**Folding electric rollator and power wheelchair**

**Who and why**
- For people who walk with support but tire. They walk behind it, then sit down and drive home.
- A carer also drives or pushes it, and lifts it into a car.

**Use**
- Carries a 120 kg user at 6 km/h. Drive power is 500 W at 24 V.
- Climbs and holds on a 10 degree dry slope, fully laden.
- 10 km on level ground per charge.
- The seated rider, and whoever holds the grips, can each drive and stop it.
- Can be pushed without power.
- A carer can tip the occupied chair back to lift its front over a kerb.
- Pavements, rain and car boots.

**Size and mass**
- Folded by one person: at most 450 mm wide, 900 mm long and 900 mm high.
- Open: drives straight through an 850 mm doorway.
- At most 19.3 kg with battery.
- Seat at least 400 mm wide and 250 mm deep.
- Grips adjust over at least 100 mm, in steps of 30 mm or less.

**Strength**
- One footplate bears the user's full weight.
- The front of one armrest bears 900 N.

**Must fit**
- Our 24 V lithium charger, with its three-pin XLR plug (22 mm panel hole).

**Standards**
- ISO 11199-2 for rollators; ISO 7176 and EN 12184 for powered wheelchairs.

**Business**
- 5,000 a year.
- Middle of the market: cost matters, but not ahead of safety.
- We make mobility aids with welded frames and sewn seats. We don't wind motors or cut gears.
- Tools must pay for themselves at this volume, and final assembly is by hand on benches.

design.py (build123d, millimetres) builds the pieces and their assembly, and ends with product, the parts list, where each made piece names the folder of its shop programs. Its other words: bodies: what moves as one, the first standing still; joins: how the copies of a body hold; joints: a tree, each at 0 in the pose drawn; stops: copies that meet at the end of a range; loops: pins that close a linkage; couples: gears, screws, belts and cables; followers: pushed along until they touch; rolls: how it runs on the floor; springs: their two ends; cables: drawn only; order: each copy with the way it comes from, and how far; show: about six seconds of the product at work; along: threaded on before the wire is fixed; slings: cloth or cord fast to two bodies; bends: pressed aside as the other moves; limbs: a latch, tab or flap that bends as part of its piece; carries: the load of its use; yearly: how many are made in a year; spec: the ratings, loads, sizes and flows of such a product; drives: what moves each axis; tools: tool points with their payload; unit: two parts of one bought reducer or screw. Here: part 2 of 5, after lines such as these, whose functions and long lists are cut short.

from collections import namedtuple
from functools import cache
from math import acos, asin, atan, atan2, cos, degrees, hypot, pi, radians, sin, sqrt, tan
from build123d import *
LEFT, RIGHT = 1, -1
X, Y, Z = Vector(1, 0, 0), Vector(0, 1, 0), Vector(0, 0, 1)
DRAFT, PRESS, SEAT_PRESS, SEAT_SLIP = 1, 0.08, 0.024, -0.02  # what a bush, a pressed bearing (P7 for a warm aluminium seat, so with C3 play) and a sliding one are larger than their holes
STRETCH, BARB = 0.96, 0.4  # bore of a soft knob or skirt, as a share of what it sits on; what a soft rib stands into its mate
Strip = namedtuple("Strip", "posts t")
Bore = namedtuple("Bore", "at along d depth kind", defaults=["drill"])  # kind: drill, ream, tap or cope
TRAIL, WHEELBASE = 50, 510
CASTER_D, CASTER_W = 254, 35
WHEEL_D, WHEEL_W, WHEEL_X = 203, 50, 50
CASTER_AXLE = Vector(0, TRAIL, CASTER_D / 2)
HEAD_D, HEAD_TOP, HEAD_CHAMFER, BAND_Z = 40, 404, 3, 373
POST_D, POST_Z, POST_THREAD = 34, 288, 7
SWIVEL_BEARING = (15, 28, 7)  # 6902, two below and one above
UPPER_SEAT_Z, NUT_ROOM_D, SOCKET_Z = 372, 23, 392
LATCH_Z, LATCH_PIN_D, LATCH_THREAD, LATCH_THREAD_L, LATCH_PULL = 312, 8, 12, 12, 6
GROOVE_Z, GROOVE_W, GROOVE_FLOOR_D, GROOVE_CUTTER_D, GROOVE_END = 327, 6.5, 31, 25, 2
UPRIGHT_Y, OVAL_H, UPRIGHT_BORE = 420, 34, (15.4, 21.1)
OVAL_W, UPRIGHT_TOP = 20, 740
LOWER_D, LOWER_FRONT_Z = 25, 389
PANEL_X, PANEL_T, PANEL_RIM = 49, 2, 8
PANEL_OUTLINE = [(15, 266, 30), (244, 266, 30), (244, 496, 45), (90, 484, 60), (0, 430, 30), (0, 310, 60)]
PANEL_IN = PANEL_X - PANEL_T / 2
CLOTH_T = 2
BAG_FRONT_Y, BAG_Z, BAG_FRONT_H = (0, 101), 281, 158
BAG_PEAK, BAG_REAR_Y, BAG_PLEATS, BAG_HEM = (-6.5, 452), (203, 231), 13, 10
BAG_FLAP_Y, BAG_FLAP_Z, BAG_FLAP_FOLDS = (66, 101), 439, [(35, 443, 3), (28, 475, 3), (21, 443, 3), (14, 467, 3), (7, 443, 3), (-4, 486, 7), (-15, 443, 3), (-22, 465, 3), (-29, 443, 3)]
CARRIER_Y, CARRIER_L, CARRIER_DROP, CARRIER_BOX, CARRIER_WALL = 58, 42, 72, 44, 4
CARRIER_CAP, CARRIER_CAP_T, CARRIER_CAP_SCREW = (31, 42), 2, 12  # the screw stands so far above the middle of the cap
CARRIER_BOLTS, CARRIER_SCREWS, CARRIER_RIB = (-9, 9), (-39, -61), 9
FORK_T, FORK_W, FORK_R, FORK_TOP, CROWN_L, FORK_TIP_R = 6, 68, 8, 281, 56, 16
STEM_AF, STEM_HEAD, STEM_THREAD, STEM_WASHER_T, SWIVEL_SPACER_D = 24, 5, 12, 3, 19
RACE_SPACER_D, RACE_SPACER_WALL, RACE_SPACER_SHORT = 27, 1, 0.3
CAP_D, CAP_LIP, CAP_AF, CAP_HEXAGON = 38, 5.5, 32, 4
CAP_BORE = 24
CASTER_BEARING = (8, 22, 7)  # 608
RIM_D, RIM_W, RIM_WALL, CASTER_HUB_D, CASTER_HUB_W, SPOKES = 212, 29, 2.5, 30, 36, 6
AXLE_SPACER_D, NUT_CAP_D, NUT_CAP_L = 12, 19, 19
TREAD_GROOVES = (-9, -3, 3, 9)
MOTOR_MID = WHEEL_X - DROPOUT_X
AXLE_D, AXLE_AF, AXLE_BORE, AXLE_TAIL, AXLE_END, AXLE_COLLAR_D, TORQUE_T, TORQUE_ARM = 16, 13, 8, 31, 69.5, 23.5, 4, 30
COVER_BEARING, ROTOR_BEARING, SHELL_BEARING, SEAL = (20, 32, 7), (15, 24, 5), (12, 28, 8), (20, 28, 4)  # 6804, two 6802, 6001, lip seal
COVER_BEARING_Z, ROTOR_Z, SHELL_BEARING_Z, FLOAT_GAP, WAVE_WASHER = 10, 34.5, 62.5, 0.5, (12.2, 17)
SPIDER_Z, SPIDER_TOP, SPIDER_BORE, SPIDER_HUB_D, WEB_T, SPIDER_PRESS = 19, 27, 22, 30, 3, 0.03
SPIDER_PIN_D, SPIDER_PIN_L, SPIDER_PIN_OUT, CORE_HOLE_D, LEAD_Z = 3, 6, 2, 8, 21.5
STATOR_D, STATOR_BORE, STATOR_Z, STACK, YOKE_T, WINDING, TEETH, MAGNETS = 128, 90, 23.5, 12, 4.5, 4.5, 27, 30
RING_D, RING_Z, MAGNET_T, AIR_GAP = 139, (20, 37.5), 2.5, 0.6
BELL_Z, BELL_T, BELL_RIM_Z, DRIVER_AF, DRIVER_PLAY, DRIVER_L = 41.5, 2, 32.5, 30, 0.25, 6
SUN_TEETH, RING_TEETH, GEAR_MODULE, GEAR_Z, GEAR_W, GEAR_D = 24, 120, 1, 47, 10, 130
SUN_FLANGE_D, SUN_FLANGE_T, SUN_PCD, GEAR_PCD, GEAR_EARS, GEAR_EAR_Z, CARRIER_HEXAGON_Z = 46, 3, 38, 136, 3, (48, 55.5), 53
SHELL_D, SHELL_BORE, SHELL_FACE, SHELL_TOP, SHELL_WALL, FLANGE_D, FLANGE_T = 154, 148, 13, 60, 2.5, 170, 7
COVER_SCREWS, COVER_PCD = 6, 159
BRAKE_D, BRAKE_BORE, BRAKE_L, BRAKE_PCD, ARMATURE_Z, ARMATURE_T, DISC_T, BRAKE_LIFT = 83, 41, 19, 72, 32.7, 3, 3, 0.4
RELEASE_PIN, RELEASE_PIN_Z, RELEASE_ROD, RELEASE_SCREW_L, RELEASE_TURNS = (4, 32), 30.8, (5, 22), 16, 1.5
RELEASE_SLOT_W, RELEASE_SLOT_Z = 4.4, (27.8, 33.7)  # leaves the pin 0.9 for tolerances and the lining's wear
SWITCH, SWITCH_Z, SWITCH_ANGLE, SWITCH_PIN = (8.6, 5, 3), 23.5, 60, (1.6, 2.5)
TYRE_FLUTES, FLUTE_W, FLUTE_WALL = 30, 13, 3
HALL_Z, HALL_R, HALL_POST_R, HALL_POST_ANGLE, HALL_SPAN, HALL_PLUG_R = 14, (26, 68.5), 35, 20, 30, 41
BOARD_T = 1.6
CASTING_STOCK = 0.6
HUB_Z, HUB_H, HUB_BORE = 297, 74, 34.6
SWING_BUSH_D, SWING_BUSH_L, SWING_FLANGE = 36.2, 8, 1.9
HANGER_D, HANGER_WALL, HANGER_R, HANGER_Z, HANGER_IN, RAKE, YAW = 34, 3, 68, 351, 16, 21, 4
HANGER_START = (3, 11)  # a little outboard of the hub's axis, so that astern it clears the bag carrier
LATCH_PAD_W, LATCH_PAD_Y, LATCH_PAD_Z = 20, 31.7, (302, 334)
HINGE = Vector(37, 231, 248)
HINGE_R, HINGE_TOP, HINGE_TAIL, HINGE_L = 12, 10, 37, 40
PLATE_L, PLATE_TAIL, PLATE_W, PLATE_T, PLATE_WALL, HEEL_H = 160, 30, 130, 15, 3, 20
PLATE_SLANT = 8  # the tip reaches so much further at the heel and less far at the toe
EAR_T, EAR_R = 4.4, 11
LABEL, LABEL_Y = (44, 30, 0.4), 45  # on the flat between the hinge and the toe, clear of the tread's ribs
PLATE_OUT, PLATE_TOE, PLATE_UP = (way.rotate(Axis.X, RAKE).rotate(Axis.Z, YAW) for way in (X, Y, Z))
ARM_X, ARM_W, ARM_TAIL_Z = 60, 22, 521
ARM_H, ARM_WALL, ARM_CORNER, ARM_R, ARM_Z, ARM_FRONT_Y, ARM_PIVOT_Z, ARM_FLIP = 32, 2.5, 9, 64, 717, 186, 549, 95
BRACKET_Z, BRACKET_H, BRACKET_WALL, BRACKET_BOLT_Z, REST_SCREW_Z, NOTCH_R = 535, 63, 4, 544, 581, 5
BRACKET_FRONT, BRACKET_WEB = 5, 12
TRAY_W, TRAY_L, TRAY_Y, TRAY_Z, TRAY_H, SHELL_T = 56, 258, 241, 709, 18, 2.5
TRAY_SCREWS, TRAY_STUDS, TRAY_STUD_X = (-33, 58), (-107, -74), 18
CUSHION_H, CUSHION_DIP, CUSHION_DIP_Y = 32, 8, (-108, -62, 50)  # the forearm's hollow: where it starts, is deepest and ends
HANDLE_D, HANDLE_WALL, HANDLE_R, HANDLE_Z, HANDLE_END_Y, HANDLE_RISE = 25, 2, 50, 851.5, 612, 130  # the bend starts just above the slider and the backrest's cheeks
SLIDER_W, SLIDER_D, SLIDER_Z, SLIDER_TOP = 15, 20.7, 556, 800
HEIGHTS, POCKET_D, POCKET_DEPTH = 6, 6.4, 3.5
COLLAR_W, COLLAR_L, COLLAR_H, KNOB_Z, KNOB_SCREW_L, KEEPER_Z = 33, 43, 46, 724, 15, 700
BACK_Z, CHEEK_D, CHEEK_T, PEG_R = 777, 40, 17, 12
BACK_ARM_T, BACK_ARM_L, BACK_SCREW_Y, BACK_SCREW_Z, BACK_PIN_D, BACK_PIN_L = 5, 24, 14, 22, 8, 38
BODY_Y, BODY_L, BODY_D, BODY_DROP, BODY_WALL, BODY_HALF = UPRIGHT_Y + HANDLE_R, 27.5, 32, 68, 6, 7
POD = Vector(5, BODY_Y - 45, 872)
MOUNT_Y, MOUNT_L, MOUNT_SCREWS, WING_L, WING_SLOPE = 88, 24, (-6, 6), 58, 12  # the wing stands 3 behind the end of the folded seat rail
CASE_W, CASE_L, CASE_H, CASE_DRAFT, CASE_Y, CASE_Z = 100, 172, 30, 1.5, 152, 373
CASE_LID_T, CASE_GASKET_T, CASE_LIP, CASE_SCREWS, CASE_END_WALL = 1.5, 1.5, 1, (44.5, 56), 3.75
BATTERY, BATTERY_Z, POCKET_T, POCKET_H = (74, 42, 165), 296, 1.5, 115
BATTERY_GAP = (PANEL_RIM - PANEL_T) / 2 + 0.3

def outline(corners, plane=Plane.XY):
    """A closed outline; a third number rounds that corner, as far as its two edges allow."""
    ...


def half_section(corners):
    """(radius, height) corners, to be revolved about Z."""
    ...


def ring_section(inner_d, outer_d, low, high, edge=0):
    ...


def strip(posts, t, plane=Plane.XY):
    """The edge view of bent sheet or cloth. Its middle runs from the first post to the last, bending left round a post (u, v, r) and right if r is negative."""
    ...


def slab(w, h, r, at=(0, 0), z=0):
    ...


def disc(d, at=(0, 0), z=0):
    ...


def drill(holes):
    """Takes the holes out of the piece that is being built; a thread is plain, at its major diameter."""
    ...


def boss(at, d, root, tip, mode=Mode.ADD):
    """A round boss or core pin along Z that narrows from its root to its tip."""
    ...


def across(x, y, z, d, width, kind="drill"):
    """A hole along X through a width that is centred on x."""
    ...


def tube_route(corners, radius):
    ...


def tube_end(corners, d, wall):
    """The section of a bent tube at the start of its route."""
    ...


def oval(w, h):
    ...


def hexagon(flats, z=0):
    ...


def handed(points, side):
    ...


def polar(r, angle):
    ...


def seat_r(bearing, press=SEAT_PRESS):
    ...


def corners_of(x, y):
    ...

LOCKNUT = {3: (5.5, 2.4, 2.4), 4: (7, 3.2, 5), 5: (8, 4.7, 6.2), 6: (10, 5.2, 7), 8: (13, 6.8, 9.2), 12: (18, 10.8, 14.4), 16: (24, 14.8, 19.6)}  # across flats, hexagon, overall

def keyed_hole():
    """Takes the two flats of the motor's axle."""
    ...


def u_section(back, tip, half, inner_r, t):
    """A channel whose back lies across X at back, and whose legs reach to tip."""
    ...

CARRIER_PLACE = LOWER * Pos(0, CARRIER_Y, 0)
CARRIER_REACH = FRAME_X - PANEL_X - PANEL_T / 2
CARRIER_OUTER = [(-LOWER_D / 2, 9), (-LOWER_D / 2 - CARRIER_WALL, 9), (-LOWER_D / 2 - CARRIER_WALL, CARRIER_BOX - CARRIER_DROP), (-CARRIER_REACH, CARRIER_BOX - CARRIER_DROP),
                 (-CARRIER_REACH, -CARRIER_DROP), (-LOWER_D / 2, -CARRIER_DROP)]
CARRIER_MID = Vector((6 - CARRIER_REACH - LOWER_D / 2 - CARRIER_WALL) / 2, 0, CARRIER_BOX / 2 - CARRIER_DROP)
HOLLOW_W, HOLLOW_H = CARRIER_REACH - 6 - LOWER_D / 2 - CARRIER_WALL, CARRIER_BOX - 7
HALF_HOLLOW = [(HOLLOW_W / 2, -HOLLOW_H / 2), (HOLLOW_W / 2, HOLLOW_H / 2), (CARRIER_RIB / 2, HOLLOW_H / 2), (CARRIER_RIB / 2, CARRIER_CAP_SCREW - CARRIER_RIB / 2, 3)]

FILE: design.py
CARRIER_HOLLOW = [(CARRIER_MID.X + j * x, CARRIER_MID.Z + z, *r) for j in (1, -1) for x, z, *r in HALF_HOLLOW[::j]]
CARRIER_PORTS = [Bore(CARRIER_MID + (0, j * CARRIER_L / 2, CARRIER_CAP_SCREW), -j * Y, 3.5, 13) for j in (-1, 1)]
CARRIER_HOLES = [across(-(LOWER_D + CARRIER_WALL) / 2, y, 0, 5.5, CARRIER_WALL) for y in CARRIER_BOLTS] + [across(3 - CARRIER_REACH, 0, z, 5, 6, "tap") for z in CARRIER_SCREWS]


def make_carrier():
    """Hangs a bag panel from the lower tube."""
    with BuildPart() as carrier:
        extrude(outline(CARRIER_OUTER, Plane.XZ), CARRIER_L / 2, both=True)
        extrude(outline(CARRIER_HOLLOW, Plane.XZ), CARRIER_L / 2, both=True, mode=Mode.SUBTRACT)
        drill(CARRIER_HOLES + CARRIER_PORTS)
    return carrier.part


def make_carrier_cap():
    """Closes the front of a carrier; its rib lies in the hollow and keeps it from turning."""
    with BuildPart() as cap:
        extrude(slab(*CARRIER_CAP, 2), CARRIER_CAP_T, taper=3)
        extrude(slab(HOLLOW_W - 0.4, 1.2, 0.5, (0, 0.8 - HOLLOW_H / 2)), -2.5, taper=DRAFT)
        drill([Bore((0, CARRIER_CAP_SCREW, 0), Z, 4.5, CARRIER_CAP_T)])
    return cap.part


def make_bag_panel():
    """A stiff side of the bag, with a piped rim; its own X and Y are the chair's y and z."""
    holes = [(CARRIER_PLACE * Pos(0, 0, z)).position for z in CARRIER_SCREWS]
    with BuildPart() as panel:
        edge = outline(PANEL_OUTLINE)
        extrude(edge, PANEL_RIM / 2, both=True, taper=2 * DRAFT)
        well = Face(edge.face().outer_wire().offset_2d(-4))
        for j in (-1, 1):
            extrude(Pos(0, 0, j * PANEL_T / 2) * well, PANEL_RIM, dir=Z * j, mode=Mode.SUBTRACT)
        drill([Bore((p.Y, p.Z, -PANEL_T), Z, 5.5, 2 * PANEL_T) for p in holes])
        drill([Bore((CASE_Y + y, CASE_Z + z, -PANEL_T), Z, 4.5, 2 * PANEL_T) for y, z in corners_of(*CASE_SCREWS)])
    return panel.part


CLOTH_X = PANEL_IN - CLOTH_T / 2


def there_and_back(posts, middle):
    """Posts that are symmetric about a middle one."""
    return [*posts, middle, *((-u, v, r) for u, v, r in posts[::-1])]


CLOTH_R, BAG_PLEAT_R = 1.5 * CLOTH_T, CLOTH_X / BAG_PLEATS
BAG_FLOOR_Y, FLOOR_Z = (BAG_FRONT_Y[1], BAG_REAR_Y[0] - CLOTH_T / 2), BAG_Z + CLOTH_T / 2
BAG_FRONT = Strip(there_and_back([(CLOTH_X, BAG_FRONT_Y[1], 0), (CLOTH_X - 30, BAG_FRONT_Y[1] - 14, -30), (22, BAG_FRONT_Y[0] + 19, -18)], (BAG_PEAK[0], BAG_FRONT_Y[1] - CLOTH_R - CLOTH_T / 2, CLOTH_R)), CLOTH_T)
BAG_FLOOR = Strip([(CLOTH_X, FLOOR_Z - BAG_HEM, 0), (CLOTH_X - CLOTH_R, FLOOR_Z - CLOTH_R, CLOTH_R), (BAG_PEAK[0] + 2 * CLOTH_R, FLOOR_Z + CLOTH_R, -CLOTH_R), (*BAG_PEAK, CLOTH_R),
                   (BAG_PEAK[0] - 2 * CLOTH_R, FLOOR_Z + CLOTH_R, -CLOTH_R), (CLOTH_R - CLOTH_X, FLOOR_Z - CLOTH_R, CLOTH_R), (-CLOTH_X, FLOOR_Z - BAG_HEM, 0)], CLOTH_T)
BAG_REAR = Strip([(CLOTH_X, BAG_REAR_Y[0], 0), *((CLOTH_X - (2 * k + 1) * BAG_PLEAT_R, BAG_REAR_Y[1 - k % 2] + (-1) ** (k + 1) * BAG_PLEAT_R, (-1) ** k * BAG_PLEAT_R) for k in range(BAG_PLEATS)),
                  (-CLOTH_X, BAG_REAR_Y[0], 0)], CLOTH_T)
BAG_FLAP = Strip([(CLOTH_X, BAG_FLAP_Z, 0), (CLOTH_X - 4, BAG_FLAP_Z + 22, 4), *((x, z, (-1) ** (k + 1) * r) for k, (x, z, r) in enumerate(BAG_FLAP_FOLDS)),
                  (4 - CLOTH_X, BAG_FLAP_Z + 22, 4), (-CLOTH_X, BAG_FLAP_Z, 0)], CLOTH_T)


def make_bag_wall(cloth):
    with BuildPart() as wall:
        extrude(strip(*cloth), BAG_FRONT_H, dir=Z)
    return wall.part


def make_bag_web(cloth, start, end):
    with BuildPart() as web:
        extrude(strip(*cloth, Plane.XZ.offset(-start)), end - start, dir=Y)
    return web.part


def make_bag_front():
    return make_bag_wall(BAG_FRONT)


def make_bag_floor():
    """Reaches from the front to the rear. All three are as long as the open bag is wide; folded, the floor stands up between the battery and the drive box."""
    return make_bag_web(BAG_FLOOR, *BAG_FLOOR_Y)


def make_bag_flap():
    return make_bag_web(BAG_FLAP, *BAG_FLAP_Y)


def make_bag_rear():
    return make_bag_wall(BAG_REAR)


POCKET_R, POCKET_HALF, POCKET_DEEP, POCKET_HEM, POCKET_FOOT = 1.5 * POCKET_T, (BATTERY[0] + POCKET_T) / 2 + 0.3, BATTERY_GAP + BATTERY[1] + POCKET_T / 2 + 0.3, 11, 2
POCKET_SIDE = [(-POCKET_HALF - POCKET_HEM, POCKET_T / 2, 0), (-POCKET_HALF - POCKET_R, 2 * POCKET_T, POCKET_R), (POCKET_R - POCKET_HALF, POCKET_DEEP - POCKET_R, -POCKET_R)]
POCKET_WALL = Strip(POCKET_SIDE + [(-u, v, r) for u, v, r in POCKET_SIDE[::-1]], POCKET_T)
POCKET_FLOOR = Strip([(POCKET_DEEP + POCKET_T, POCKET_FOOT + POCKET_HEM, 0), (POCKET_DEEP + POCKET_T - POCKET_R, POCKET_T, -POCKET_R), (2 * POCKET_T, -2 * POCKET_T, POCKET_R), (POCKET_T / 2, -POCKET_HEM, 0)], POCKET_T)


def make_pocket():
    """Holds the battery; its hems are sewn to the panel at its own y = 0."""
    with BuildPart() as pocket:
        extrude(strip(*POCKET_WALL, Plane.XY.offset(POCKET_FOOT)), POCKET_H - POCKET_FOOT, dir=Z)
    return pocket.part


def make_pocket_floor():
    with BuildPart() as floor:
        extrude(strip(*POCKET_FLOOR, Plane.YZ), POCKET_HALF - 8, both=True)
    return floor.part


def make_battery():
    w, d, h = BATTERY
    with BuildPart() as battery:
        extrude(slab(w, d, 5), h)
        chamfer(battery.edges().group_by(Axis.Z)[0], 2)
        extrude(slab(16, 9, 2, z=h), 8)
    return battery.part


# Casters

FORK_Z = FORK_TOP - FORK_T
FOOT_SPACER_L = POST_Z - FORK_TOP
SWIVEL_SEATS = (POST_Z, POST_Z + SWIVEL_BEARING[2], UPPER_SEAT_Z - SWIVEL_BEARING[2])
SWIVEL_SPACER_Z = POST_Z + 2 * SWIVEL_BEARING[2]
SWIVEL_SPACER_L = SWIVEL_SEATS[2] - SWIVEL_SPACER_Z
STEM_L, STEM_SHANK = SOCKET_Z - 0.5 - FORK_Z, UPPER_SEAT_Z - 2 - FORK_Z
AXLE_SPACER_L = FORK_W / 2 - FORK_T - CASTER_HUB_W / 2
HUB_SPACER_L = CASTER_HUB_W - 2 * CASTER_BEARING[2]
FORK, FORK_PLANE = u_section(FORK_TOP, CASTER_AXLE.Z - FORK_TIP_R - 5, FORK_W / 2, FORK_R, FORK_T), Plane.ZX


def make_fork():
    shoulder = FORK_Z - FORK_R - 2
    with BuildPart() as fork:
        extrude(strip(*FORK, FORK_PLANE), 2 * TRAIL, both=True)
        with BuildSketch(Plane.YZ):
            add(outline([(-CROWN_L / 2, FORK_TOP), (-CROWN_L / 2, shoulder), (TRAIL - FORK_TIP_R + 1.5, CASTER_AXLE.Z - 6), (TRAIL + FORK_TIP_R - 0.8, CASTER_AXLE.Z + 4),
                         (CROWN_L / 2, shoulder), (CROWN_L / 2, FORK_TOP)]))
            with Locations((TRAIL, CASTER_AXLE.Z)):
                Circle(FORK_TIP_R)
        extrude(amount=FORK_W, both=True, mode=Mode.INTERSECT)
        drill([across(*CASTER_AXLE, 8.2, FORK_W), Bore((0, 0, FORK_Z), Z, SWIVEL_BEARING[0] + 0.2, FORK_T)])
    return fork.part


def make_stem():
    r, tip = SWIVEL_BEARING[0] / 2, STEM_THREAD / 2
    with BuildPart() as stem:
        revolve(half_section([(0, 0), (r, 0), (r, STEM_SHANK), (tip, STEM_SHANK + r - tip), (tip, STEM_L - 1), (tip - 1, STEM_L), (0, STEM_L)]), Axis.Z)
        extrude(hexagon(STEM_AF), -STEM_HEAD)
    return stem.part


def make_spacer(bore, outside, length):
    with BuildPart() as spacer:
        revolve(ring_section(bore, outside, 0, length), Axis.Z)
    return spacer.part


SPACERS = {"Stem collar": (15.1, SWIVEL_SPACER_D, FOOT_SPACER_L), "Stem spacer": (15.1, SWIVEL_SPACER_D, SWIVEL_SPACER_L), "Stem washer": (12.5, SWIVEL_SPACER_D, STEM_WASHER_T),
           "Axle spacer": (8.2, AXLE_SPACER_D, AXLE_SPACER_L), "Hub spacer": (8.2, AXLE_SPACER_D, HUB_SPACER_L)}


def make_race_spacer():
    """Keeps the upper outer ring from the lower pair."""
    return make_spacer(RACE_SPACER_D - 2 * RACE_SPACER_WALL, RACE_SPACER_D, SWIVEL_SPACER_L - RACE_SPACER_SHORT)


def make_head_cap():
    """Screws onto the post, M34 x 1: it keeps the leg rest on and the swivel bearings in. A 32 mm headset spanner takes its hexagon."""
    r, low = CAP_D / 2, CAP_HEXAGON - CAP_LIP
    with BuildPart() as cap:
        revolve(half_section([(CAP_BORE / 2, low), (r, low), (r, POST_THREAD), (POST_D / 2, POST_THREAD), (POST_D / 2, 0), (CAP_BORE / 2, 0)]), Axis.Z)
        extrude(hexagon(CAP_AF, low), -CAP_HEXAGON)
        drill([Bore((0, 0, 0), -Z, CAP_BORE, CAP_LIP)])
    return cap.part


def make_rim(stock=0):
    """Six ribbed spokes; the ridge round the rim keys the tyre. Each bearing lies between a shoulder and an axle spacer."""
    r, w, hub, seat, shoulder = RIM_D / 2, RIM_W / 2, CASTER_HUB_D / 2, seat_r(CASTER_BEARING, PRESS), CASTER_BEARING[1] / 2 - 1
    both_faces = lambda half: half + [(c[0], -c[1]) for c in half[::-1] if c[1]]
    with BuildPart() as rim:
        revolve(half_section(both_faces([(r + 4, 0), (r + 4, 1.5), (r + 0.3, 1.6), (r, w), (r - RIM_WALL, w), (r - RIM_WALL - 0.3, 1.6), (r - 14, 1.5), (r - 14.1, 0)])), Axis.Z)
        revolve(half_section(both_faces([(hub + 0.3, 0), (hub, CASTER_HUB_W / 2), (seat + 0.4 - stock, CASTER_HUB_W / 2), (seat - stock, CASTER_HUB_W / 2 - 0.4),
                                         (seat - 1.3 * stock, (HUB_SPACER_L + stock) / 2), (shoulder, (HUB_SPACER_L + stock) / 2), (shoulder - 0.2, 0)])), Axis.Z)
        for k in range(SPOKES):
            turn = Rot(0, 0, 360 * k / SPOKES)
            extrude(turn * outline([(hub - 3, -6), (r - 8, -9), (r - 8, 9), (hub - 3, 6)]), 1.4, both=True)
            extrude(turn * outline([(hub - 2, -1.7), (r - 1.5, -1.7), (r - 1.5, 1.7), (hub - 2, 1.7)]), w - 3, both=True, taper=DRAFT)
    return rim.part


def make_caster_tyre():
    r, w, seat = CASTER_D / 2, CASTER_W / 2, RIM_D / 2
    crown = lambda z: r - z * z / 60
    tread = [corner for z in TREAD_GROOVES for corner in ((crown(z - 0.9), z - 0.9), (crown(z) - 0.9, z), (crown(z + 0.9), z + 0.9))]
    flank = [(crown(w - 2), w - 2, 4), (r - 11, w, 12), (seat + 3, w - 1, 3), (seat, RIM_W / 2), (seat + 0.3, 1.6), (seat + 4, 1.5)]
    with BuildPart() as tyre:
        revolve(half_section([*tread[:6], (r, 0), *tread[6:], *flank, *((c[0], -c[1], *c[2:]) for c in flank[::-1])]), Axis.Z)
    return tyre.part


def make_nut_cap():
    """Soft, and stretched over the M8 axle nut."""
    r, flats = NUT_CAP_D / 2, LOCKNUT[8][0]
    with BuildPart() as cap:
        revolve(half_section([(0, 0), (r, 0), (r - 1.2, NUT_CAP_L, 9), (0, NUT_CAP_L)]), Axis.Z)
        with BuildSketch():
            RegularPolygon(flats / 2 - BARB / 2, 6, major_radius=False)
        extrude(amount=7, taper=0.55, mode=Mode.SUBTRACT)
        revolve(half_section([(0, 7), (flats / 2 - 0.3, 7), (flats / 2 - 0.6, NUT_CAP_L - 3.5, 5), (0, NUT_CAP_L - 3.5)]), Axis.Z, mode=Mode.SUBTRACT)
    return cap.part


# Hub motors, along their own Z. The rotor's sun gear turns three planets on the axle, and these the ring gear in the shell; the brake acts on the rotor.

COLLAR_Z, HEXAGON_TOP = COVER_BEARING_Z + COVER_BEARING[2], SHELL_BEARING_Z - 1
AXLE_STEPS = [(AXLE_D, -AXLE_TAIL, TORQUE_T), (COVER_BEARING[0], TORQUE_T, COLLAR_Z), (AXLE_COLLAR_D, COLLAR_Z, SPIDER_Z), (SPIDER_BORE + SPIDER_PRESS, SPIDER_Z, SPIDER_TOP),
              (ROTOR_BEARING[0] + 2.5, SPIDER_TOP, ROTOR_Z), (ROTOR_BEARING[0], ROTOR_Z, HEXAGON_TOP), (SHELL_BEARING[0], HEXAGON_TOP, AXLE_END)]
LEAD_BORE_END, ROD_BORE_D, ROD_BORE_END, RELEASE_THREAD_Z = LEAD_Z + 2.5, RELEASE_ROD[0] + 0.1, RELEASE_PIN_Z, AXLE_END - RELEASE_SCREW_L - 1
CORE_HOLE = [Bore((AXLE_COLLAR_D / 2, 0, LEAD_Z), -X, CORE_HOLE_D, AXLE_COLLAR_D / 2)]
AXLE_PIN_Z, RIM_PIN_Z = LEAD_Z + 0.5, STATOR_Z + STACK / 3
AXLE_HOLES = [Bore((-AXLE_STEPS[3][0] / 2, 0, AXLE_PIN_Z), X, SPIDER_PIN_D, 7.5, "ream")]
ROD_Z = RELEASE_PIN_Z + RELEASE_PIN[0] / 2
RELEASE_KNOB_Z = ROD_Z + RELEASE_ROD[1] + RELEASE_TURNS - BRAKE_LIFT + RELEASE_SCREW_L


def axle_profile():
    """(radius, z) from the threaded end to the outer end, with a lead-in at each seat."""
    corners = []
    for k, (d, start, end) in enumerate(AXLE_STEPS):
        corners += [(d / 2 - 0.8, start), (d / 2, start + 0.8), (d / 2, end)] if k < 2 else [(d / 2, start), (d / 2, end - 0.5), (d / 2 - 0.5, end)] if k in (3, 5, 6) else [(d / 2, start), (d / 2, end)]
    return corners


def make_axle():
    """Hollow for the motor lead at one end and for the brake's release at the other. A hexagon takes the gear's reaction, and the flats pass it to the frame."""
    rod = ROD_BORE_D / 2
    with BuildPart() as axle:
        revolve(half_section([(AXLE_BORE / 2, -AXLE_TAIL), *axle_profile(), (3, AXLE_END), (3, RELEASE_THREAD_Z), (rod, RELEASE_THREAD_Z), (rod, ROD_BORE_END), (0, ROD_BORE_END - 1.5),
                              (0, LEAD_BORE_END + 2.4), (AXLE_BORE / 2, LEAD_BORE_END)]), Axis.Z)
        with Locations(*((0, j * (AXLE_AF / 2 + 5), TORQUE_T) for j in (-1, 1))):
            Box(2 * AXLE_D, 10, AXLE_TAIL + TORQUE_T, align=(Align.CENTER, Align.CENTER, Align.MAX), mode=Mode.SUBTRACT)
        extrude(disc(AXLE_D, z=CARRIER_HEXAGON_Z) - hexagon(AXLE_AF, CARRIER_HEXAGON_Z), HEXAGON_TOP - CARRIER_HEXAGON_Z, dir=Z, mode=Mode.SUBTRACT)
        low, high = RELEASE_SLOT_Z
        extrude(Plane.XZ * Pos(0, (low + high) / 2) * oval(RELEASE_SLOT_W, high - low), AXLE_D, both=True, mode=Mode.SUBTRACT)
        drill(CORE_HOLE + AXLE_HOLES)
    return axle.part


def make_core_bush():
    """Lines the axle's side hole, where the motor's cores leave it."""
    r = CORE_HOLE_D / 2
    with BuildPart() as bush:
        revolve(ring_section(2 * r - 1.2, 2 * r, (AXLE_BORE - AXLE_COLLAR_D) / 2, 0.5), Axis.Z)
    return bush.part


def make_release_knob():
    """Screwed in, it presses the rod and the cross pin onto the brake's armature, so that the chair can be pushed without power."""
    with BuildPart() as knob:
        revolve(half_section([(0, -RELEASE_SCREW_L), (2.5, -RELEASE_SCREW_L), (3, 0.5 - RELEASE_SCREW_L), (3, 0), (5, 0), (5, 1), (11, 1), (11, 7, 1.5), (0, 7)]), Axis.Z)
        drill([Bore((*polar(12.5, 45 * k), 0), Z, 5, 10) for k in range(8)])
    return knob.part


TORQUE_TAP = [Bore((TORQUE_ARM, 0, 0), Z, 4, TORQUE_T, "tap")]


def make_torque_arm(tapped=True):
    with BuildPart() as arm:
        extrude(outline([(-16, -18, 14), (TORQUE_ARM + 9, -8, 6), (TORQUE_ARM + 9, 8, 6), (-16, 18, 14)]), TORQUE_T)
        extrude(keyed_hole(), TORQUE_T, mode=Mode.SUBTRACT)
        if tapped:
            drill(TORQUE_TAP)
    return arm.part


WEB_TOP, STATOR_TOP, SPIDER_FLANGE_D = SPIDER_Z + WEB_T, STATOR_Z + STACK, STATOR_BORE + 7
HALL_POSTS = [polar(HALL_POST_R, j * HALL_POST_ANGLE) for j in (-1, 1)]
BRAKE_SCREWS = [polar(BRAKE_PCD / 2, 60 + 120 * k) for k in range(3)]
SPIDER_HOLES = [*(Bore((*at, HALL_Z + BOARD_T), Z, 3, WEB_TOP - HALL_Z - BOARD_T, "tap") for at in HALL_POSTS), Bore((-STATOR_BORE / 2, 0, RIM_PIN_Z), X, SPIDER_PIN_D, 3.5, "ream")]
KEYWAY_W, KEYWAY_R, RIM_PIN_R = SPIDER_PIN_D + 0.05, SPIDER_BORE / 2 + SPIDER_PIN_OUT + 0.2, BRAKE_D / 2 + 0.5
SPIDER_GATE, BELL_GATE = (5, 3.4), (7, 3.6)  # wide and deep


def gate_stub(r, z, wide, deep):
    """What the trim die leaves of the gate on a round rim that stays as cast."""
    with Locations((r + 0.2, 0, z)):
        Box(1.5, wide, deep, align=(Align.MAX, Align.CENTER, Align.MIN))


def core_way():
    """The gap in the spider's hub through which the cores leave the axle."""
    with BuildPart() as way:
        boss((SPIDER_HUB_D / 2 - 1, 0), CORE_HOLE_D + 3, SPIDER_Z, LEAD_Z + CORE_HOLE_D / 2 + 0.2)
    return way.part


def make_spider(stock=0):
    """A cup with the stator on its rim, the brake inside and the Hall board behind. One pin keys it to the axle, and one the stator to it."""
    r, hub, bore, flange, inner, lean = STATOR_BORE / 2 - 0.02 + stock, SPIDER_HUB_D / 2, SPIDER_BORE / 2 - stock, SPIDER_FLANGE_D / 2, BRAKE_D / 2 + 0.5, stock * 0.4
    with BuildPart() as spider:
        revolve(half_section([(bore - lean, SPIDER_Z), (flange, SPIDER_Z), (flange - 0.08, STATOR_Z + stock), (r + lean, STATOR_Z + stock), (r, STATOR_TOP - 0.5), (r - 0.5, STATOR_TOP), (inner + 0.25, STATOR_TOP),
                              (inner, WEB_TOP, 0.4), (hub + 0.1, WEB_TOP, 1), (hub, SPIDER_TOP), (bore, SPIDER_TOP)]), Axis.Z)
        for at in HALL_POSTS:
            extrude(disc(8, at, SPIDER_Z), SPIDER_Z - HALL_Z - BOARD_T, dir=-Z, taper=2)
        drill([Bore((*at, SPIDER_Z), Z, 4.5, WEB_T) for at in BRAKE_SCREWS] + [Bore((*polar(25, 120 * k), SPIDER_Z), Z, 17, WEB_T) for k in range(3)])
        add(core_way(), mode=Mode.SUBTRACT)
        gate_stub(flange, SPIDER_Z, *SPIDER_GATE)
        if not stock:
            drill(SPIDER_HOLES)
            with Locations((0, 0, SPIDER_Z)):
                Box(KEYWAY_W, KEYWAY_R, SPIDER_TOP - SPIDER_Z, rotation=(0, 0, 90), align=(Align.CENTER, Align.MIN, Align.MIN), mode=Mode.SUBTRACT)
    return spider.part


def make_stator():
    """A frameless wound stator of 27 teeth, with a keyway in its yoke."""
    r, yoke, middle = STATOR_D / 2, STATOR_BORE / 2 + YOKE_T, STATOR_Z + STACK / 2
    with BuildPart() as stator:
        with BuildSketch(Plane.XY.offset(middle)):
            Circle(r)
            Circle(r - 2, mode=Mode.SUBTRACT)
            with PolarLocations(r, TEETH, start_angle=180 / TEETH):
                Rectangle(6, 2.4, mode=Mode.SUBTRACT)
            with PolarLocations((yoke + r) / 2 - 1, TEETH):
                Rectangle(r - yoke, 6)
            Circle(yoke)
            Circle(STATOR_BORE / 2, mode=Mode.SUBTRACT)
            Rectangle(RIM_PIN_R + SPIDER_PIN_L + 0.2, KEYWAY_W, align=(Align.MAX, Align.CENTER), mode=Mode.SUBTRACT)
        extrude(amount=STACK / 2, both=True)
        with Locations((0, 0, middle)), PolarLocations((yoke + r) / 2 - 1, TEETH):
            Box(r - yoke - 4, 10.6, STACK + 2 * WINDING)
    return stator.part


def make_magnet_ring():
    inner, (low, high) = STATOR_D / 2 + AIR_GAP, RING_Z
    with BuildPart() as ring:
        with BuildSketch(Plane.XY.offset(low)):
            Circle(RING_D / 2 - 0.03)
            Circle(inner, mode=Mode.SUBTRACT)
            with PolarLocations(inner, MAGNETS):
                Rectangle(2 * MAGNET_T, 1, mode=Mode.SUBTRACT)
        extrude(amount=high - low)
    return ring.part


BELL_TOP, BELL_D = BELL_Z + BELL_T, RING_D + 5
SUN_SCREWS = [polar(SUN_PCD / 2, 30 + 120 * k) for k in range(3)]

def make_bell(stock=0):
    """Carries the magnet ring on two bearings, of which the outer one stands proud and centres the sun gear. The brake disc floats on its milled hexagon."""
    ring, seat, rim, shoulder, lean = RING_D / 2 - stock, seat_r(ROTOR_BEARING) - stock, BELL_D / 2, RING_Z[1] - stock, stock * 0.3
    with BuildPart() as bell:
        revolve(half_section([(0, BELL_Z), (RING_D / 2 - 1.6, BELL_Z, 0.8), (RING_D / 2 - 1.5, shoulder), (ring - lean, shoulder), (ring, BELL_RIM_Z + 0.4), (ring + 0.4, BELL_RIM_Z),
                              (rim - 0.2, BELL_RIM_Z), (rim, BELL_TOP), (0, BELL_TOP)]), Axis.Z)
        extrude(hexagon(DRIVER_AF + 2 * CASTING_STOCK, BELL_Z), ROTOR_Z - BELL_Z + (0 if stock else DRIVER_L), taper=DRAFT)
        if not stock:
            extrude(hexagon(DRIVER_AF - DRIVER_PLAY, ROTOR_Z), DRIVER_L)
        revolve(half_section([(0, ROTOR_Z), (seat, ROTOR_Z), (seat - lean, BELL_TOP), (0, BELL_TOP)]), Axis.Z, mode=Mode.SUBTRACT)
        gate_stub(rim, BELL_TOP - BELL_GATE[1], *BELL_GATE)
        drill([Bore((*at, BELL_Z), Z, 3.4, BELL_T) for at in SUN_SCREWS] + [Bore((*polar(46, 60 * k), BELL_Z), Z, 28, BELL_T) for k in range(6)])
    return bell.part


DISC_Z, COIL_TOP, ARMATURE_UNDER = ARMATURE_Z + ARMATURE_T, ARMATURE_Z - BRAKE_LIFT, SPIDER_TOP + BRAKE_LIFT + 0.1
BRAKE_PILLARS, PILLAR_D = [polar(BRAKE_D / 2 - 3.5, 120 * k) for k in range(3)], 5


def make_brake():
    """A spring-applied brake: the body with its coil and springs, and an end plate on three pillars."""
    with BuildPart() as brake:
        revolve(ring_section(BRAKE_BORE, BRAKE_D, WEB_TOP, COIL_TOP), Axis.Z)
        revolve(ring_section(BRAKE_BORE + 5, BRAKE_D, DISC_Z + DISC_T, WEB_TOP + BRAKE_L), Axis.Z)
        for at in BRAKE_PILLARS:
            extrude(disc(PILLAR_D, at, COIL_TOP), DISC_Z + DISC_T - COIL_TOP)
        drill([Bore((*at, WEB_TOP), Z, 4, 9) for at in BRAKE_SCREWS])
    return brake.part


def make_armature():
    """Its cup reaches into the brake's bore, where the cross pin of the hand release lies on it. Two notches in the cup's floor pass the pin, a quarter turn from home."""
    inner, outer, floor, clear = RELEASE_PIN[1] / 2 + 0.3, BRAKE_BORE / 2 - 0.5, RELEASE_PIN_Z - RELEASE_PIN[0] / 2, DRIVER_AF / sqrt(3) + 1
    under, step = ARMATURE_UNDER, ROTOR_Z - 1.2
    with BuildPart() as armature:
        revolve(half_section([(inner - 4, under), (outer, under), (outer, ARMATURE_Z), (BRAKE_D / 2, ARMATURE_Z), (BRAKE_D / 2, DISC_Z), (clear, DISC_Z), (clear, step), (inner, step), (inner, floor), (inner - 4, floor)]), Axis.Z)
        extrude(slab(2 * inner, RELEASE_PIN[0] + 1, 0.5, z=under), floor - under, mode=Mode.SUBTRACT)
        drill([Bore((*at, ARMATURE_Z), Z, PILLAR_D + 0.2, ARMATURE_T) for at in BRAKE_PILLARS])
    return armature.part


def make_brake_disc():
    with BuildPart() as friction:
        extrude(disc(BRAKE_D - 14, z=DISC_Z), DISC_T)
        extrude(hexagon(DRIVER_AF, DISC_Z), DISC_T, mode=Mode.SUBTRACT)
    return friction.part


SWITCH_R = (BRAKE_BORE - SWITCH[1]) / 2


def make_brake_switch():
    """The brake's release monitor, in its bore under the armature's cup. It is closed only while the armature lies on the disc."""
    length, wide, high = SWITCH
    with BuildPart() as switch:
        extrude(slab(wide, length, 0.3, (SWITCH_R, 0), SWITCH_Z) & disc(BRAKE_BORE, z=SWITCH_Z), high, dir=Z)
        drill([Bore((SWITCH_R, 0, SWITCH_Z + high), -Z, SWITCH_PIN[0] + 0.1, high - 0.5)])
    return switch.part


SUN_R, GEAR_R, GEAR_TOP, ROTOR_TOP, MESH = SUN_TEETH * GEAR_MODULE / 2, RING_TEETH * GEAR_MODULE / 2, GEAR_Z + GEAR_W, ROTOR_Z + 2 * ROTOR_BEARING[2], 0.1
GEAR_SCREWS = [polar(GEAR_PCD / 2, 360 * k / GEAR_EARS) for k in range(GEAR_EARS)]
SLEEVE_R = ROTOR_BEARING[0] / 2 + 1.3


def make_sun_gear():
    seat, flange, top = ROTOR_BEARING[1] / 2 + 0.01, SUN_FLANGE_D / 2, BELL_TOP + SUN_FLANGE_T
    with BuildPart() as sun:
        revolve(half_section([(seat, BELL_TOP), (flange, BELL_TOP), (flange, top), (SUN_R - MESH, top), (SUN_R - MESH, GEAR_TOP), (SLEEVE_R + 0.4, GEAR_TOP), (SLEEVE_R + 0.4, ROTOR_TOP), (seat, ROTOR_TOP)]), Axis.Z)
        drill([Bore((*at, BELL_TOP), Z, 3, SUN_FLANGE_T) for at in SUN_SCREWS])
    return sun.part


def make_planet_carrier():
    """Three planets on a plate whose sleeve is keyed to the axle, and which holds the rotor's bearings against their shoulder."""
    orbit, plate = (GEAR_R + SUN_R) / 2, GEAR_TOP + 0.3
    with BuildPart() as carrier:
        extrude(Pos(0, 0, plate) * outline([(*polar(orbit + 14, 120 * k), 7) for k in range(3)]), 3)
        extrude(disc(2 * SLEEVE_R, z=ROTOR_TOP), SHELL_BEARING_Z - FLOAT_GAP - ROTOR_TOP)
        for k in range(3):
            extrude(disc(GEAR_R - SUN_R - 2 * MESH, polar(orbit, 120 * k), GEAR_Z), GEAR_W)
            extrude(disc(10, polar(orbit, 120 * k), GEAR_TOP), plate - GEAR_TOP)
        drill([Bore((0, 0, ROTOR_TOP), Z, ROTOR_BEARING[0] + 0.04, CARRIER_HEXAGON_Z + 0.5 - ROTOR_TOP)])
        extrude(hexagon(AXLE_AF + 0.06, ROTOR_TOP), SHELL_BEARING_Z - ROTOR_TOP, mode=Mode.SUBTRACT)
    return carrier.part


def make_ring_gear():
    """Three ears take the shell's screws, and a thin shield keeps the grease from the brake."""
    shield, hole, (low, high) = BELL_TOP + 1.2, SUN_FLANGE_D / 2 + 0.5, GEAR_EAR_Z
    with BuildPart() as ring:
        revolve(half_section([(hole, shield), (GEAR_D / 2, shield), (GEAR_D / 2, GEAR_TOP - 0.3), (GEAR_D / 2 - 0.3, GEAR_TOP), (GEAR_R + MESH, GEAR_TOP), (GEAR_R + MESH, shield + 0.5), (hole, shield + 0.5)]), Axis.Z)
        for at in GEAR_SCREWS:
            extrude(disc(8, at, low), high - low)
        drill([Bore((*at, low), Z, 4, high - low) for at in GEAR_SCREWS])
    return ring.part


COVER_HOLES = [polar(COVER_PCD / 2, 360 * k / COVER_SCREWS) for k in range(COVER_SCREWS)]
SHELL_HOLES = [*(Bore((*at, SHELL_FACE), Z, 4, FLANGE_T, "tap") for at in COVER_HOLES), *(Bore((*at, SHELL_TOP), -Z, 4.5, SHELL_TOP - GEAR_EAR_Z[1]) for at in GEAR_SCREWS)]
SHELL_FLOOR, SHELL_LIP_Z, SHELL_MOUTH, GEAR_SEAT = GEAR_TOP + 4.5, SHELL_BEARING_Z + SHELL_BEARING[2], 4, (GEAR_D / 2 + 0.02, GEAR_TOP + 0.3)
SHELL_SKIN = [(FLANGE_D / 2, SHELL_FACE), (FLANGE_D / 2 - 0.2, SHELL_FACE + FLANGE_T), (SHELL_D / 2, SHELL_FACE + FLANGE_T, 1), (SHELL_D / 2 - 0.8, MOTOR_MID + WHEEL_W / 2)]
SHELL_INSIDE = [(SHELL_BORE / 2, SHELL_FACE), (SHELL_BORE / 2, SHELL_FACE + SHELL_MOUTH), (SHELL_BORE / 2 - 0.7, GEAR_EAR_Z[1]), (GEAR_SEAT[0], GEAR_EAR_Z[1]), GEAR_SEAT, (GEAR_R, GEAR_SEAT[1])]


def make_shell(stock=0):
    """The wheel's drum: a seat for the ring gear, and a dome over the planets with the outer bearing's boss."""
    seat, face, lean, lip, dome = seat_r(SHELL_BEARING) - stock, SHELL_FACE - stock, stock * 0.3, SHELL_BEARING[1] / 2 - 2, SHELL_FLOOR + SHELL_WALL
    inside = [(r - stock + (lean if k in (0, 3) else 0), z - stock) for k, (r, z) in enumerate(SHELL_INSIDE)]
    with BuildPart() as shell:
        revolve(half_section([(FLANGE_D / 2 + stock / 30, face), *SHELL_SKIN[1:], (SHELL_D / 2 - 1.8, SHELL_TOP), (GEAR_R + 3, SHELL_TOP), (46, dome, 20), (seat_r(SHELL_BEARING) + 4, dome, 2),
                              (seat_r(SHELL_BEARING) + 3, SHELL_LIP_Z + 1.5, 1), (lip, SHELL_LIP_Z + 1.5), (lip, SHELL_LIP_Z - stock), (seat - lean, SHELL_LIP_Z - stock), (seat, SHELL_FLOOR + 0.5), (seat + 0.5, SHELL_FLOOR),
                              (45, SHELL_FLOOR, 18), (GEAR_R - 1, GEAR_SEAT[1]), *inside[::-1]]), Axis.Z)
        if not stock:
            drill(SHELL_HOLES)
    return shell.part


COVER_OUT, COVER_IN, COVER_HUB_Z, SPIGOT_TOP = 8, 10.5, 5, SHELL_FACE + 3


def make_cover(stock=0):
    seat, seal, lean = seat_r(COVER_BEARING) - stock, SEAL[1] / 2 - stock, stock * 0.4
    wall, top, rim = SHELL_BORE / 2, COLLAR_Z, FLANGE_D / 2
    spigot = wall - 0.02 + stock
    with BuildPart() as cover:
        revolve(half_section([
            (seal - lean, COVER_HUB_Z), (19, COVER_HUB_Z), (20, COVER_OUT, 1.5), (wall - 1, COVER_OUT), (wall + 1, SHELL_FACE - 3), (rim, SHELL_FACE - 3), (rim - 0.04, SHELL_FACE + stock),
            (spigot + lean, SHELL_FACE + stock), (spigot, SPIGOT_TOP - 0.5), (spigot - 0.5, SPIGOT_TOP), (wall - 2.8, SPIGOT_TOP), (wall - 3.2, COVER_IN, 1), (20.4, COVER_IN, 1), (20, top),
            (seat + lean, top), (seat - lean, COVER_BEARING_Z + stock), (seal + lean, COVER_BEARING_Z + stock)]), Axis.Z)
        drill([Bore((*at, SHELL_FACE - 3), Z, 4.5, 4) for at in COVER_HOLES])
    return cover.part


def make_wheel_tyre():
    """Flutes round its bore, which the shell's flange covers, soften and lighten it."""
    r, low, high = WHEEL_D / 2, MOTOR_MID - WHEEL_W / 2, MOTOR_MID + WHEEL_W / 2
    with BuildPart() as tyre:
        revolve(half_section([*SHELL_SKIN, (r - 2, high, 12), (r, MOTOR_MID + 6), (r, MOTOR_MID + 2), (r - 2, MOTOR_MID), (r, MOTOR_MID - 2), (r, MOTOR_MID - 6),
                              (r - 2, low, 10), (FLANGE_D / 2 + 2, low), (FLANGE_D / 2 + 1, SHELL_FACE)]), Axis.Z)
        for z, start in ((low, 0), (high, 6)):
            with Locations((0, 0, z)), PolarLocations(r + 1, 30, start_angle=start):
                Box(8, 3, 36, mode=Mode.SUBTRACT)
        with BuildSketch(Plane.XY.offset(SHELL_FACE + FLANGE_T)):
            with PolarLocations(FLANGE_D / 2 - 0.5 - FLUTE_W / 2, TYRE_FLUTES):
                RectangleRounded(FLUTE_W, FLUTE_W, 2.5)
        extrude(amount=high - FLUTE_WALL - SHELL_FACE - FLANGE_T, taper=0.6, mode=Mode.SUBTRACT)
    return tyre.part


def make_hall_board():
    with BuildPart() as board:
        with BuildSketch():
            add(outline([(0, 0), polar(100, -HALL_SPAN), polar(100, HALL_SPAN)]))
            Circle(HALL_R[1], mode=Mode.INTERSECT)
            Circle(HALL_R[0], mode=Mode.SUBTRACT)
            with Locations(*HALL_POSTS):
                Circle(1.6, mode=Mode.SUBTRACT)
        extrude(amount=BOARD_T)
    return board.part


# Leg rests

HANGER_FOOT = HINGE - PLATE_OUT * HANGER_IN + PLATE_UP * HINGE_TOP
HANGER_KNEE = HANGER_FOOT + PLATE_UP * (HANGER_Z - HANGER_FOOT.Z) / PLATE_UP.Z
HANGER_ROUTE = [Vector(*HANGER_START, HANGER_Z), HANGER_KNEE, HANGER_FOOT]
HANGER_COPE = [Bore((0, 0, HANGER_Z - 20), Z, HEAD_D, 40, "cope")]
HUB_TAPS, LATCH_PAD_TAPS = ([Bore((0, face, z - HUB_Z), -Y, d, deep, "tap") for z, d in ((LATCH_Z, LATCH_THREAD), (GROOVE_Z, 6))] for face, deep in ((HEAD_D / 2, 6), (LATCH_PAD_Y, 14)))
EAR_Y = HINGE_L / 2 + 0.2


def make_hanger(side):
    """Welded to the hub, and propped by the latch pad under it. With 1177 N on the footplate it bears 135 MPa there."""
    route = handed(HANGER_ROUTE, side)
    with BuildPart() as hanger:
        sweep(tube_end(route, HANGER_D, HANGER_WALL), tube_route(route, HANGER_R))
        drill(HANGER_COPE)
    return hanger.part


def make_hub():
    seat, r = SWING_BUSH_D / 2, HEAD_D / 2
    with BuildPart() as hub:
        revolve(half_section([(seat, 0), (r - 0.5, 0), (r, 0.5), (r, HUB_H - 0.5), (r - 0.5, HUB_H), (seat, HUB_H), (seat, HUB_H - SWING_BUSH_L), (HUB_BORE / 2, HUB_H - SWING_BUSH_L),
                              (HUB_BORE / 2, SWING_BUSH_L), (seat, SWING_BUSH_L)]), Axis.Z)
        drill(HUB_TAPS)
    return hub.part


def latch_pad_section():
    return slab(LATCH_PAD_W, 17, 1.5, (0, LATCH_PAD_Y - 8.5)) - disc(HEAD_D + 0.1)


def make_latch_pad():
    """Thickens the hub's wall for the plunger and the stop screw."""
    low, high = LATCH_PAD_Z
    with BuildPart() as pad:
        extrude(Pos(0, 0, low - HUB_Z) * latch_pad_section(), high - low, dir=Z)
        drill(LATCH_PAD_TAPS)
    return pad.part


SWING_BUSH_BORE = POST_D + 0.25


def make_swing_bush():
    bore, seat, low = SWING_BUSH_BORE / 2, (SWING_BUSH_D + PRESS) / 2, 1 - SWING_BUSH_L
    with BuildPart() as bush:
        revolve(half_section([(bore, low), (seat - 0.3, low), (seat, low + 1), (seat, 0), (HEAD_D / 2 - 0.5, 0), (HEAD_D / 2 - 0.5, SWING_FLANGE), (bore, SWING_FLANGE)]), Axis.Z)
    return bush.part


@cache
def make_latch_body():
    """An index plunger, M12 x 1.5, from the face that it is screwed to."""
    with BuildPart() as body:
        extrude(hexagon(14), 6)
        extrude(disc(LATCH_THREAD), -LATCH_THREAD_L)
        drill([Bore((0, 0, -LATCH_THREAD_L), Z, LATCH_PIN_D + 0.1, LATCH_THREAD_L + 6)])
    return body.part


@cache
def make_latch_pin():
    r, tip = LATCH_PIN_D / 2, -LATCH_THREAD_L - LATCH_PULL
    with BuildPart() as pin:
        revolve(half_section([(0, tip), (r - 0.4, tip), (r, tip + 0.4), (r, 6), (7, 6), (7, 12), (10, 14), (10, 19, 2), (0, 19)]), Axis.Z)
    return pin.part


HINGE_OUTLINE = [(-HINGE_TAIL, -HINGE_R, 2), (HINGE_R, -HINGE_R, HINGE_R - 0.01), (HINGE_R, HINGE_TOP, 2), (-HINGE_TAIL, HINGE_TOP, 2)]
HINGE_HOLLOW = [(3.5 - HINGE_TAIL, 3.5 - HINGE_R, 2), (-8, 3.5 - HINGE_R, 2), (-8, HINGE_TOP - 4, 2), (3.5 - HINGE_TAIL, HINGE_TOP - 4, 2)]
HINGE_HOLES = [Bore((0, -HINGE_L / 2, 0), Y, 6.2, HINGE_L)]


def make_hinge_block():
    """The lowered footplate's tail bears up against its underside."""
    with BuildPart() as block:
        extrude(outline(HINGE_OUTLINE, Plane.XZ), HINGE_L / 2, both=True)
        extrude(outline(HINGE_HOLLOW, Plane.XZ), HINGE_L / 2, both=True, mode=Mode.SUBTRACT)
        drill(HINGE_HOLES)
    return block.part


PLATE_HOLES = [Bore((0, -EAR_Y - EAR_T, HINGE_R), Y, 6.1, 2 * (EAR_Y + EAR_T))]


def make_footplate(side, drilled=True):
    """X runs from the hinge to the tip, Y from heel to toe, and the tread faces +Z."""
    heel, cell, tip = -PLATE_W / 2, (PLATE_W - PLATE_WALL) / 5, lambda y: PLATE_L - 2 * PLATE_SLANT * y / PLATE_W
    with BuildPart() as plate:
        extrude(outline([(-PLATE_TAIL, heel, 7), (tip(heel), heel, 7), (tip(-heel), -heel, 7), (-PLATE_TAIL, -heel, 7)]), -PLATE_T, taper=DRAFT)
        for low, high in (((k - 0.5) * cell + 1.4, (k + 0.5) * cell - 1.4) for k in range(-2, 3)):
            for start, end_low, end_high in ((3.5 - PLATE_TAIL, -3.5, -3.5), (-1, 75, 75), (77.5, tip(low) - 3.5, tip(high) - 3.5)):
                pocket = outline([(start, low, 1.5), (end_low, low, 1.5), (end_high, high, 1.5), (start, high, 1.5)], Plane.XY.offset(-PLATE_WALL))
                extrude(pocket, PLATE_WALL - PLATE_T, taper=-DRAFT, mode=Mode.SUBTRACT)
        for k in range(-3, 5):
            extrude(slab(PLATE_L - 38, 3, 1.4, (PLATE_L / 2 + 7, k * 13)), 1.2)
        wall = [(-4, 0), (PLATE_L - 10, 0), (PLATE_L - 12, HEEL_H, 5), (24, HEEL_H, 16)]
        add(tapered_wall(wall, heel + 0.3, heel + 4.3))
        ear = [(-EAR_R - 6, 0), (EAR_R + 16, 0), (EAR_R, HINGE_R + EAR_R, 9), (-EAR_R, HINGE_R + EAR_R, 9)]
        for j in (-1, 1):
            add(tapered_wall(ear, j * (EAR_Y - 0.2), j * (EAR_Y + EAR_T)))
        if drilled:
            drill(PLATE_HOLES)
        if side == RIGHT:
            mirror(about=Plane.XZ, mode=Mode.REPLACE)
    return plate.part


def make_foot_label():
    """Warns people not to stand on the footplate."""
    length, wide, t = LABEL
    with BuildPart() as label:
        extrude(slab(length, wide, 3), t)
    return label.part


def tapered_wall(corners, y0, y1):
    """A wall that stands on z = 0 between y0 and y1, drafted on both faces."""
    low, high = sorted((y0, y1))
    top = max(c[1] for c in corners) + 1
    lean = top * tan(radians(0.6))
    with BuildPart() as wall:
        extrude(outline(corners, Plane.XZ.offset(-low)), high - low, dir=Y)
        extrude(outline([(low, 0), (high, 0), (high - lean, top), (low + lean, top)], Plane.YZ), 400, both=True, mode=Mode.INTERSECT)
    return wall.part


# Armrests

ARM_ROUTE = [(0, 0, ARM_TAIL_Z), (0, 0, ARM_Z), (0, ARM_FRONT_Y - UPRIGHT_Y, ARM_Z)]
ARM_HOLES = [across(0, 0, ARM_PIVOT_Z, 8.2, ARM_W), *(Bore((0, TRAY_Y + y - UPRIGHT_Y, ARM_Z + ARM_H / 2), -Z, 4.5, ARM_H) for y in TRAY_SCREWS)]
CHANNEL = ARM_W / 2 + 0.2
BRACKET_FACE = -ARM_H / 2 - BRACKET_FRONT
NOTCH_TOP = ARM_PIVOT_Z + ARM_H / 2 / sin(radians(ARM_FLIP)) + BRACKET_FACE / tan(radians(ARM_FLIP))
BRACKET_RING = (OVAL_W + 2 * BRACKET_WALL, OVAL_H + 2 * BRACKET_WALL)


def arm_section(inset, z=0):
    return slab(ARM_W - 2 * inset, ARM_H - 2 * inset, ARM_CORNER - inset, z=z)


def make_arm_post():
    with BuildPart() as post:
        sweep(arm_section(0, ARM_TAIL_Z) - arm_section(ARM_WALL, ARM_TAIL_Z), tube_route(ARM_ROUTE, ARM_R))
        drill(ARM_HOLES)
    return post.part


def make_post_plug():
    """Closes an armrest post; its soft, tapered spigot grips the raw bore."""
    with BuildPart() as plug:
        extrude(arm_section(0), 3, taper=5)
        extrude(arm_section(ARM_WALL - BARB), -9, taper=3)
        extrude(arm_section(2 * ARM_WALL, -9), 9, taper=DRAFT, mode=Mode.SUBTRACT)
    return plug.part


def bracket_section(side):
    """An eye for the upright, a web, and a channel that is open to the rear for the post."""
    inner, outer, web = ARM_X - CHANNEL, ARM_X + CHANNEL, BRACKET_FACE + BRACKET_WEB
    corners = [(0, BRACKET_FACE), (outer + BRACKET_WALL, BRACKET_FACE, 2), (outer + BRACKET_WALL, 12, 1), (outer, 12, 1), (outer, -ARM_H / 2), (inner, -ARM_H / 2), (inner, 12, 1),
               (inner - BRACKET_WALL, 12, 1), (inner - BRACKET_WALL, web, 1), (0, web)]
    with BuildSketch() as section:
        add(outline([(side * c[0], *c[1:]) for c in corners]))
        add(oval(*BRACKET_RING))
        add(oval(OVAL_W + 0.5, OVAL_H + 0.5), mode=Mode.SUBTRACT)
    return section.sketch


def bracket_holes(side):
    return [Bore((-side * BRACKET_RING[0] / 2, 0, BRACKET_BOLT_Z - BRACKET_Z), side * X, 6.5, BRACKET_RING[0]),
            Bore((side * (ARM_X + CHANNEL + BRACKET_WALL), 0, ARM_PIVOT_Z - BRACKET_Z), -side * X, 8.1, 2 * (CHANNEL + BRACKET_WALL)),
            Bore((side * ARM_X, BRACKET_FACE, REST_SCREW_Z - BRACKET_Z), Y, 5, BRACKET_FRONT, "tap")]


def make_arm_bracket(side):
    with BuildPart() as bracket:
        extrude(bracket_section(side), BRACKET_H, dir=Z)
        # The post's tail swings out through this notch, whose top edge stops it.
        extrude(Plane.XZ.offset(ARM_H / 2) * slab(2 * CHANNEL, 2 * (NOTCH_TOP - BRACKET_Z), NOTCH_R, (side * ARM_X, 0)), BRACKET_FRONT, mode=Mode.SUBTRACT)
        drill(bracket_holes(side))
    return bracket.part


TUNNEL_W, TUNNEL_L, TUNNEL_ROOF, TRAY_BOSS_TOP = ARM_W + 1.6, TRAY_L - 20, ARM_Z + ARM_H / 2 - TRAY_Z, ARM_Z + ARM_H / 2 - TRAY_Z + 15


def tunnel_room():
    with BuildPart() as room:
        extrude(slab(TUNNEL_W - 0.8, TUNNEL_L + 20, 1.5, (0, 11.5), TUNNEL_ROOF), -TUNNEL_ROOF, taper=-DRAFT)
    return room.part


def make_tray():
    """The post lies in a tunnel, which runs on to the front and stiffens the overhang."""
    under, top = TRAY_H - SHELL_T, TUNNEL_ROOF + SHELL_T
    with BuildPart() as tray:
        extrude(slab(TRAY_W, TRAY_L, 5, z=TRAY_H), -TRAY_H, taper=DRAFT)
        extrude(slab(TUNNEL_W + 2 * SHELL_T, TUNNEL_L + 10, 4, (0, 4), TRAY_H), top - TRAY_H, taper=DRAFT)
        extrude(slab(TRAY_W - 6, TRAY_L - 6, 2.5, z=under), -under, taper=-DRAFT, mode=Mode.SUBTRACT)
        extrude(Plane.XZ.offset(TRAY_L / 2 - 5) * disc(24, (0, -7)), 6, mode=Mode.SUBTRACT)
        for y in TRAY_STUDS:
            boss((TRAY_STUD_X, y), 13, under, 0)
            drill([Bore((TRAY_STUD_X, y, 0), Z, 7, 9)])
            boss((TRAY_STUD_X, y), 6.6, 9, under, Mode.SUBTRACT)
        add(tunnel_room(), mode=Mode.SUBTRACT)
        for y in TRAY_SCREWS:
            boss((0, y), 9, top, TRAY_BOSS_TOP)
            boss((0, y), 3.6, TUNNEL_ROOF, TRAY_BOSS_TOP - 1.5, Mode.SUBTRACT)
    return tray.part


def cushion_groove():
    with BuildPart() as groove:
        extrude(slab(TUNNEL_W + 2 * SHELL_T + 0.6, TUNNEL_L + 20, 4, (0, 8.7)), TUNNEL_ROOF + SHELL_T - TRAY_H, taper=DRAFT)
    return groove.part


def make_cushion():
    with BuildPart() as cushion:
        extrude(slab(TRAY_W - 2, TRAY_L - 2, 6), CUSHION_H + 1, taper=DRAFT)
        front, deepest, rear = CUSHION_DIP_Y
        crest = [(-TRAY_L, CUSHION_H), (front, CUSHION_H, 60), (deepest, CUSHION_H - CUSHION_DIP, 220), (rear, CUSHION_H, 600), (TRAY_L, CUSHION_H)]
        extrude(outline([*crest, (TRAY_L, 2 * CUSHION_H), (-TRAY_L, 2 * CUSHION_H)], Plane.YZ), TRAY_W, both=True, mode=Mode.SUBTRACT)
        top = [face for face in cushion.faces() if face.normal_at().Z > 0.9]
        fillet(Shell(top).edges().filter_by(lambda edge: sum(edge in face.edges() for face in top) == 1), 4)
        add(cushion_groove(), mode=Mode.SUBTRACT)
        for y in TRAY_SCREWS:
            boss((0, y), 9.8, 0, TRAY_BOSS_TOP - TRAY_H + 1, Mode.SUBTRACT)
    return cushion.part


# Handles and backrest

HANDLE_ROUTE = [(0, 0, UPRIGHT_TOP), (0, 0, HANDLE_Z), (0, HANDLE_END_Y - UPRIGHT_Y, HANDLE_Z)]
BODY_SCREW_Y = 13
HANDLE_HOLES = [across(0, 0, BACK_Z, BACK_PIN_D + 0.2, HANDLE_D), across(0, BODY_Y + BODY_SCREW_Y - UPRIGHT_Y, HANDLE_Z, 3.3, HANDLE_D)]
HANDLE_HOLES += [Bore((0, POD.Y + MOUNT_Y + y - UPRIGHT_Y, HANDLE_Z + HANDLE_D / 2), -Z, 3.3, 5) for y in MOUNT_SCREWS]
SLIDER_HOLES = [across(0, 0, BACK_Z, BACK_PIN_D + 0.2, SLIDER_W)]
KEEPER_SLOT, HEIGHT_PITCH = (HANDLE_RISE + 4, 4.6, 3.5), HANDLE_RISE / (HEIGHTS - 1)
COLLAR_SECTION = ((COLLAR_W, COLLAR_L), (OVAL_W + 0.5, OVAL_H + 0.5))
COLLAR_TAPS = [Bore((j * COLLAR_W / 2, 0, z - UPRIGHT_TOP), -j * X, d, 7.5, "tap") for j, z, d in ((-1, KNOB_Z, 6), (1, KEEPER_Z, 4))]


def make_handle():
    with BuildPart() as handle:
        sweep(tube_end(HANDLE_ROUTE, HANDLE_D, HANDLE_WALL), tube_route(HANDLE_ROUTE, HANDLE_R))
        drill(HANDLE_HOLES)
    return handle.part
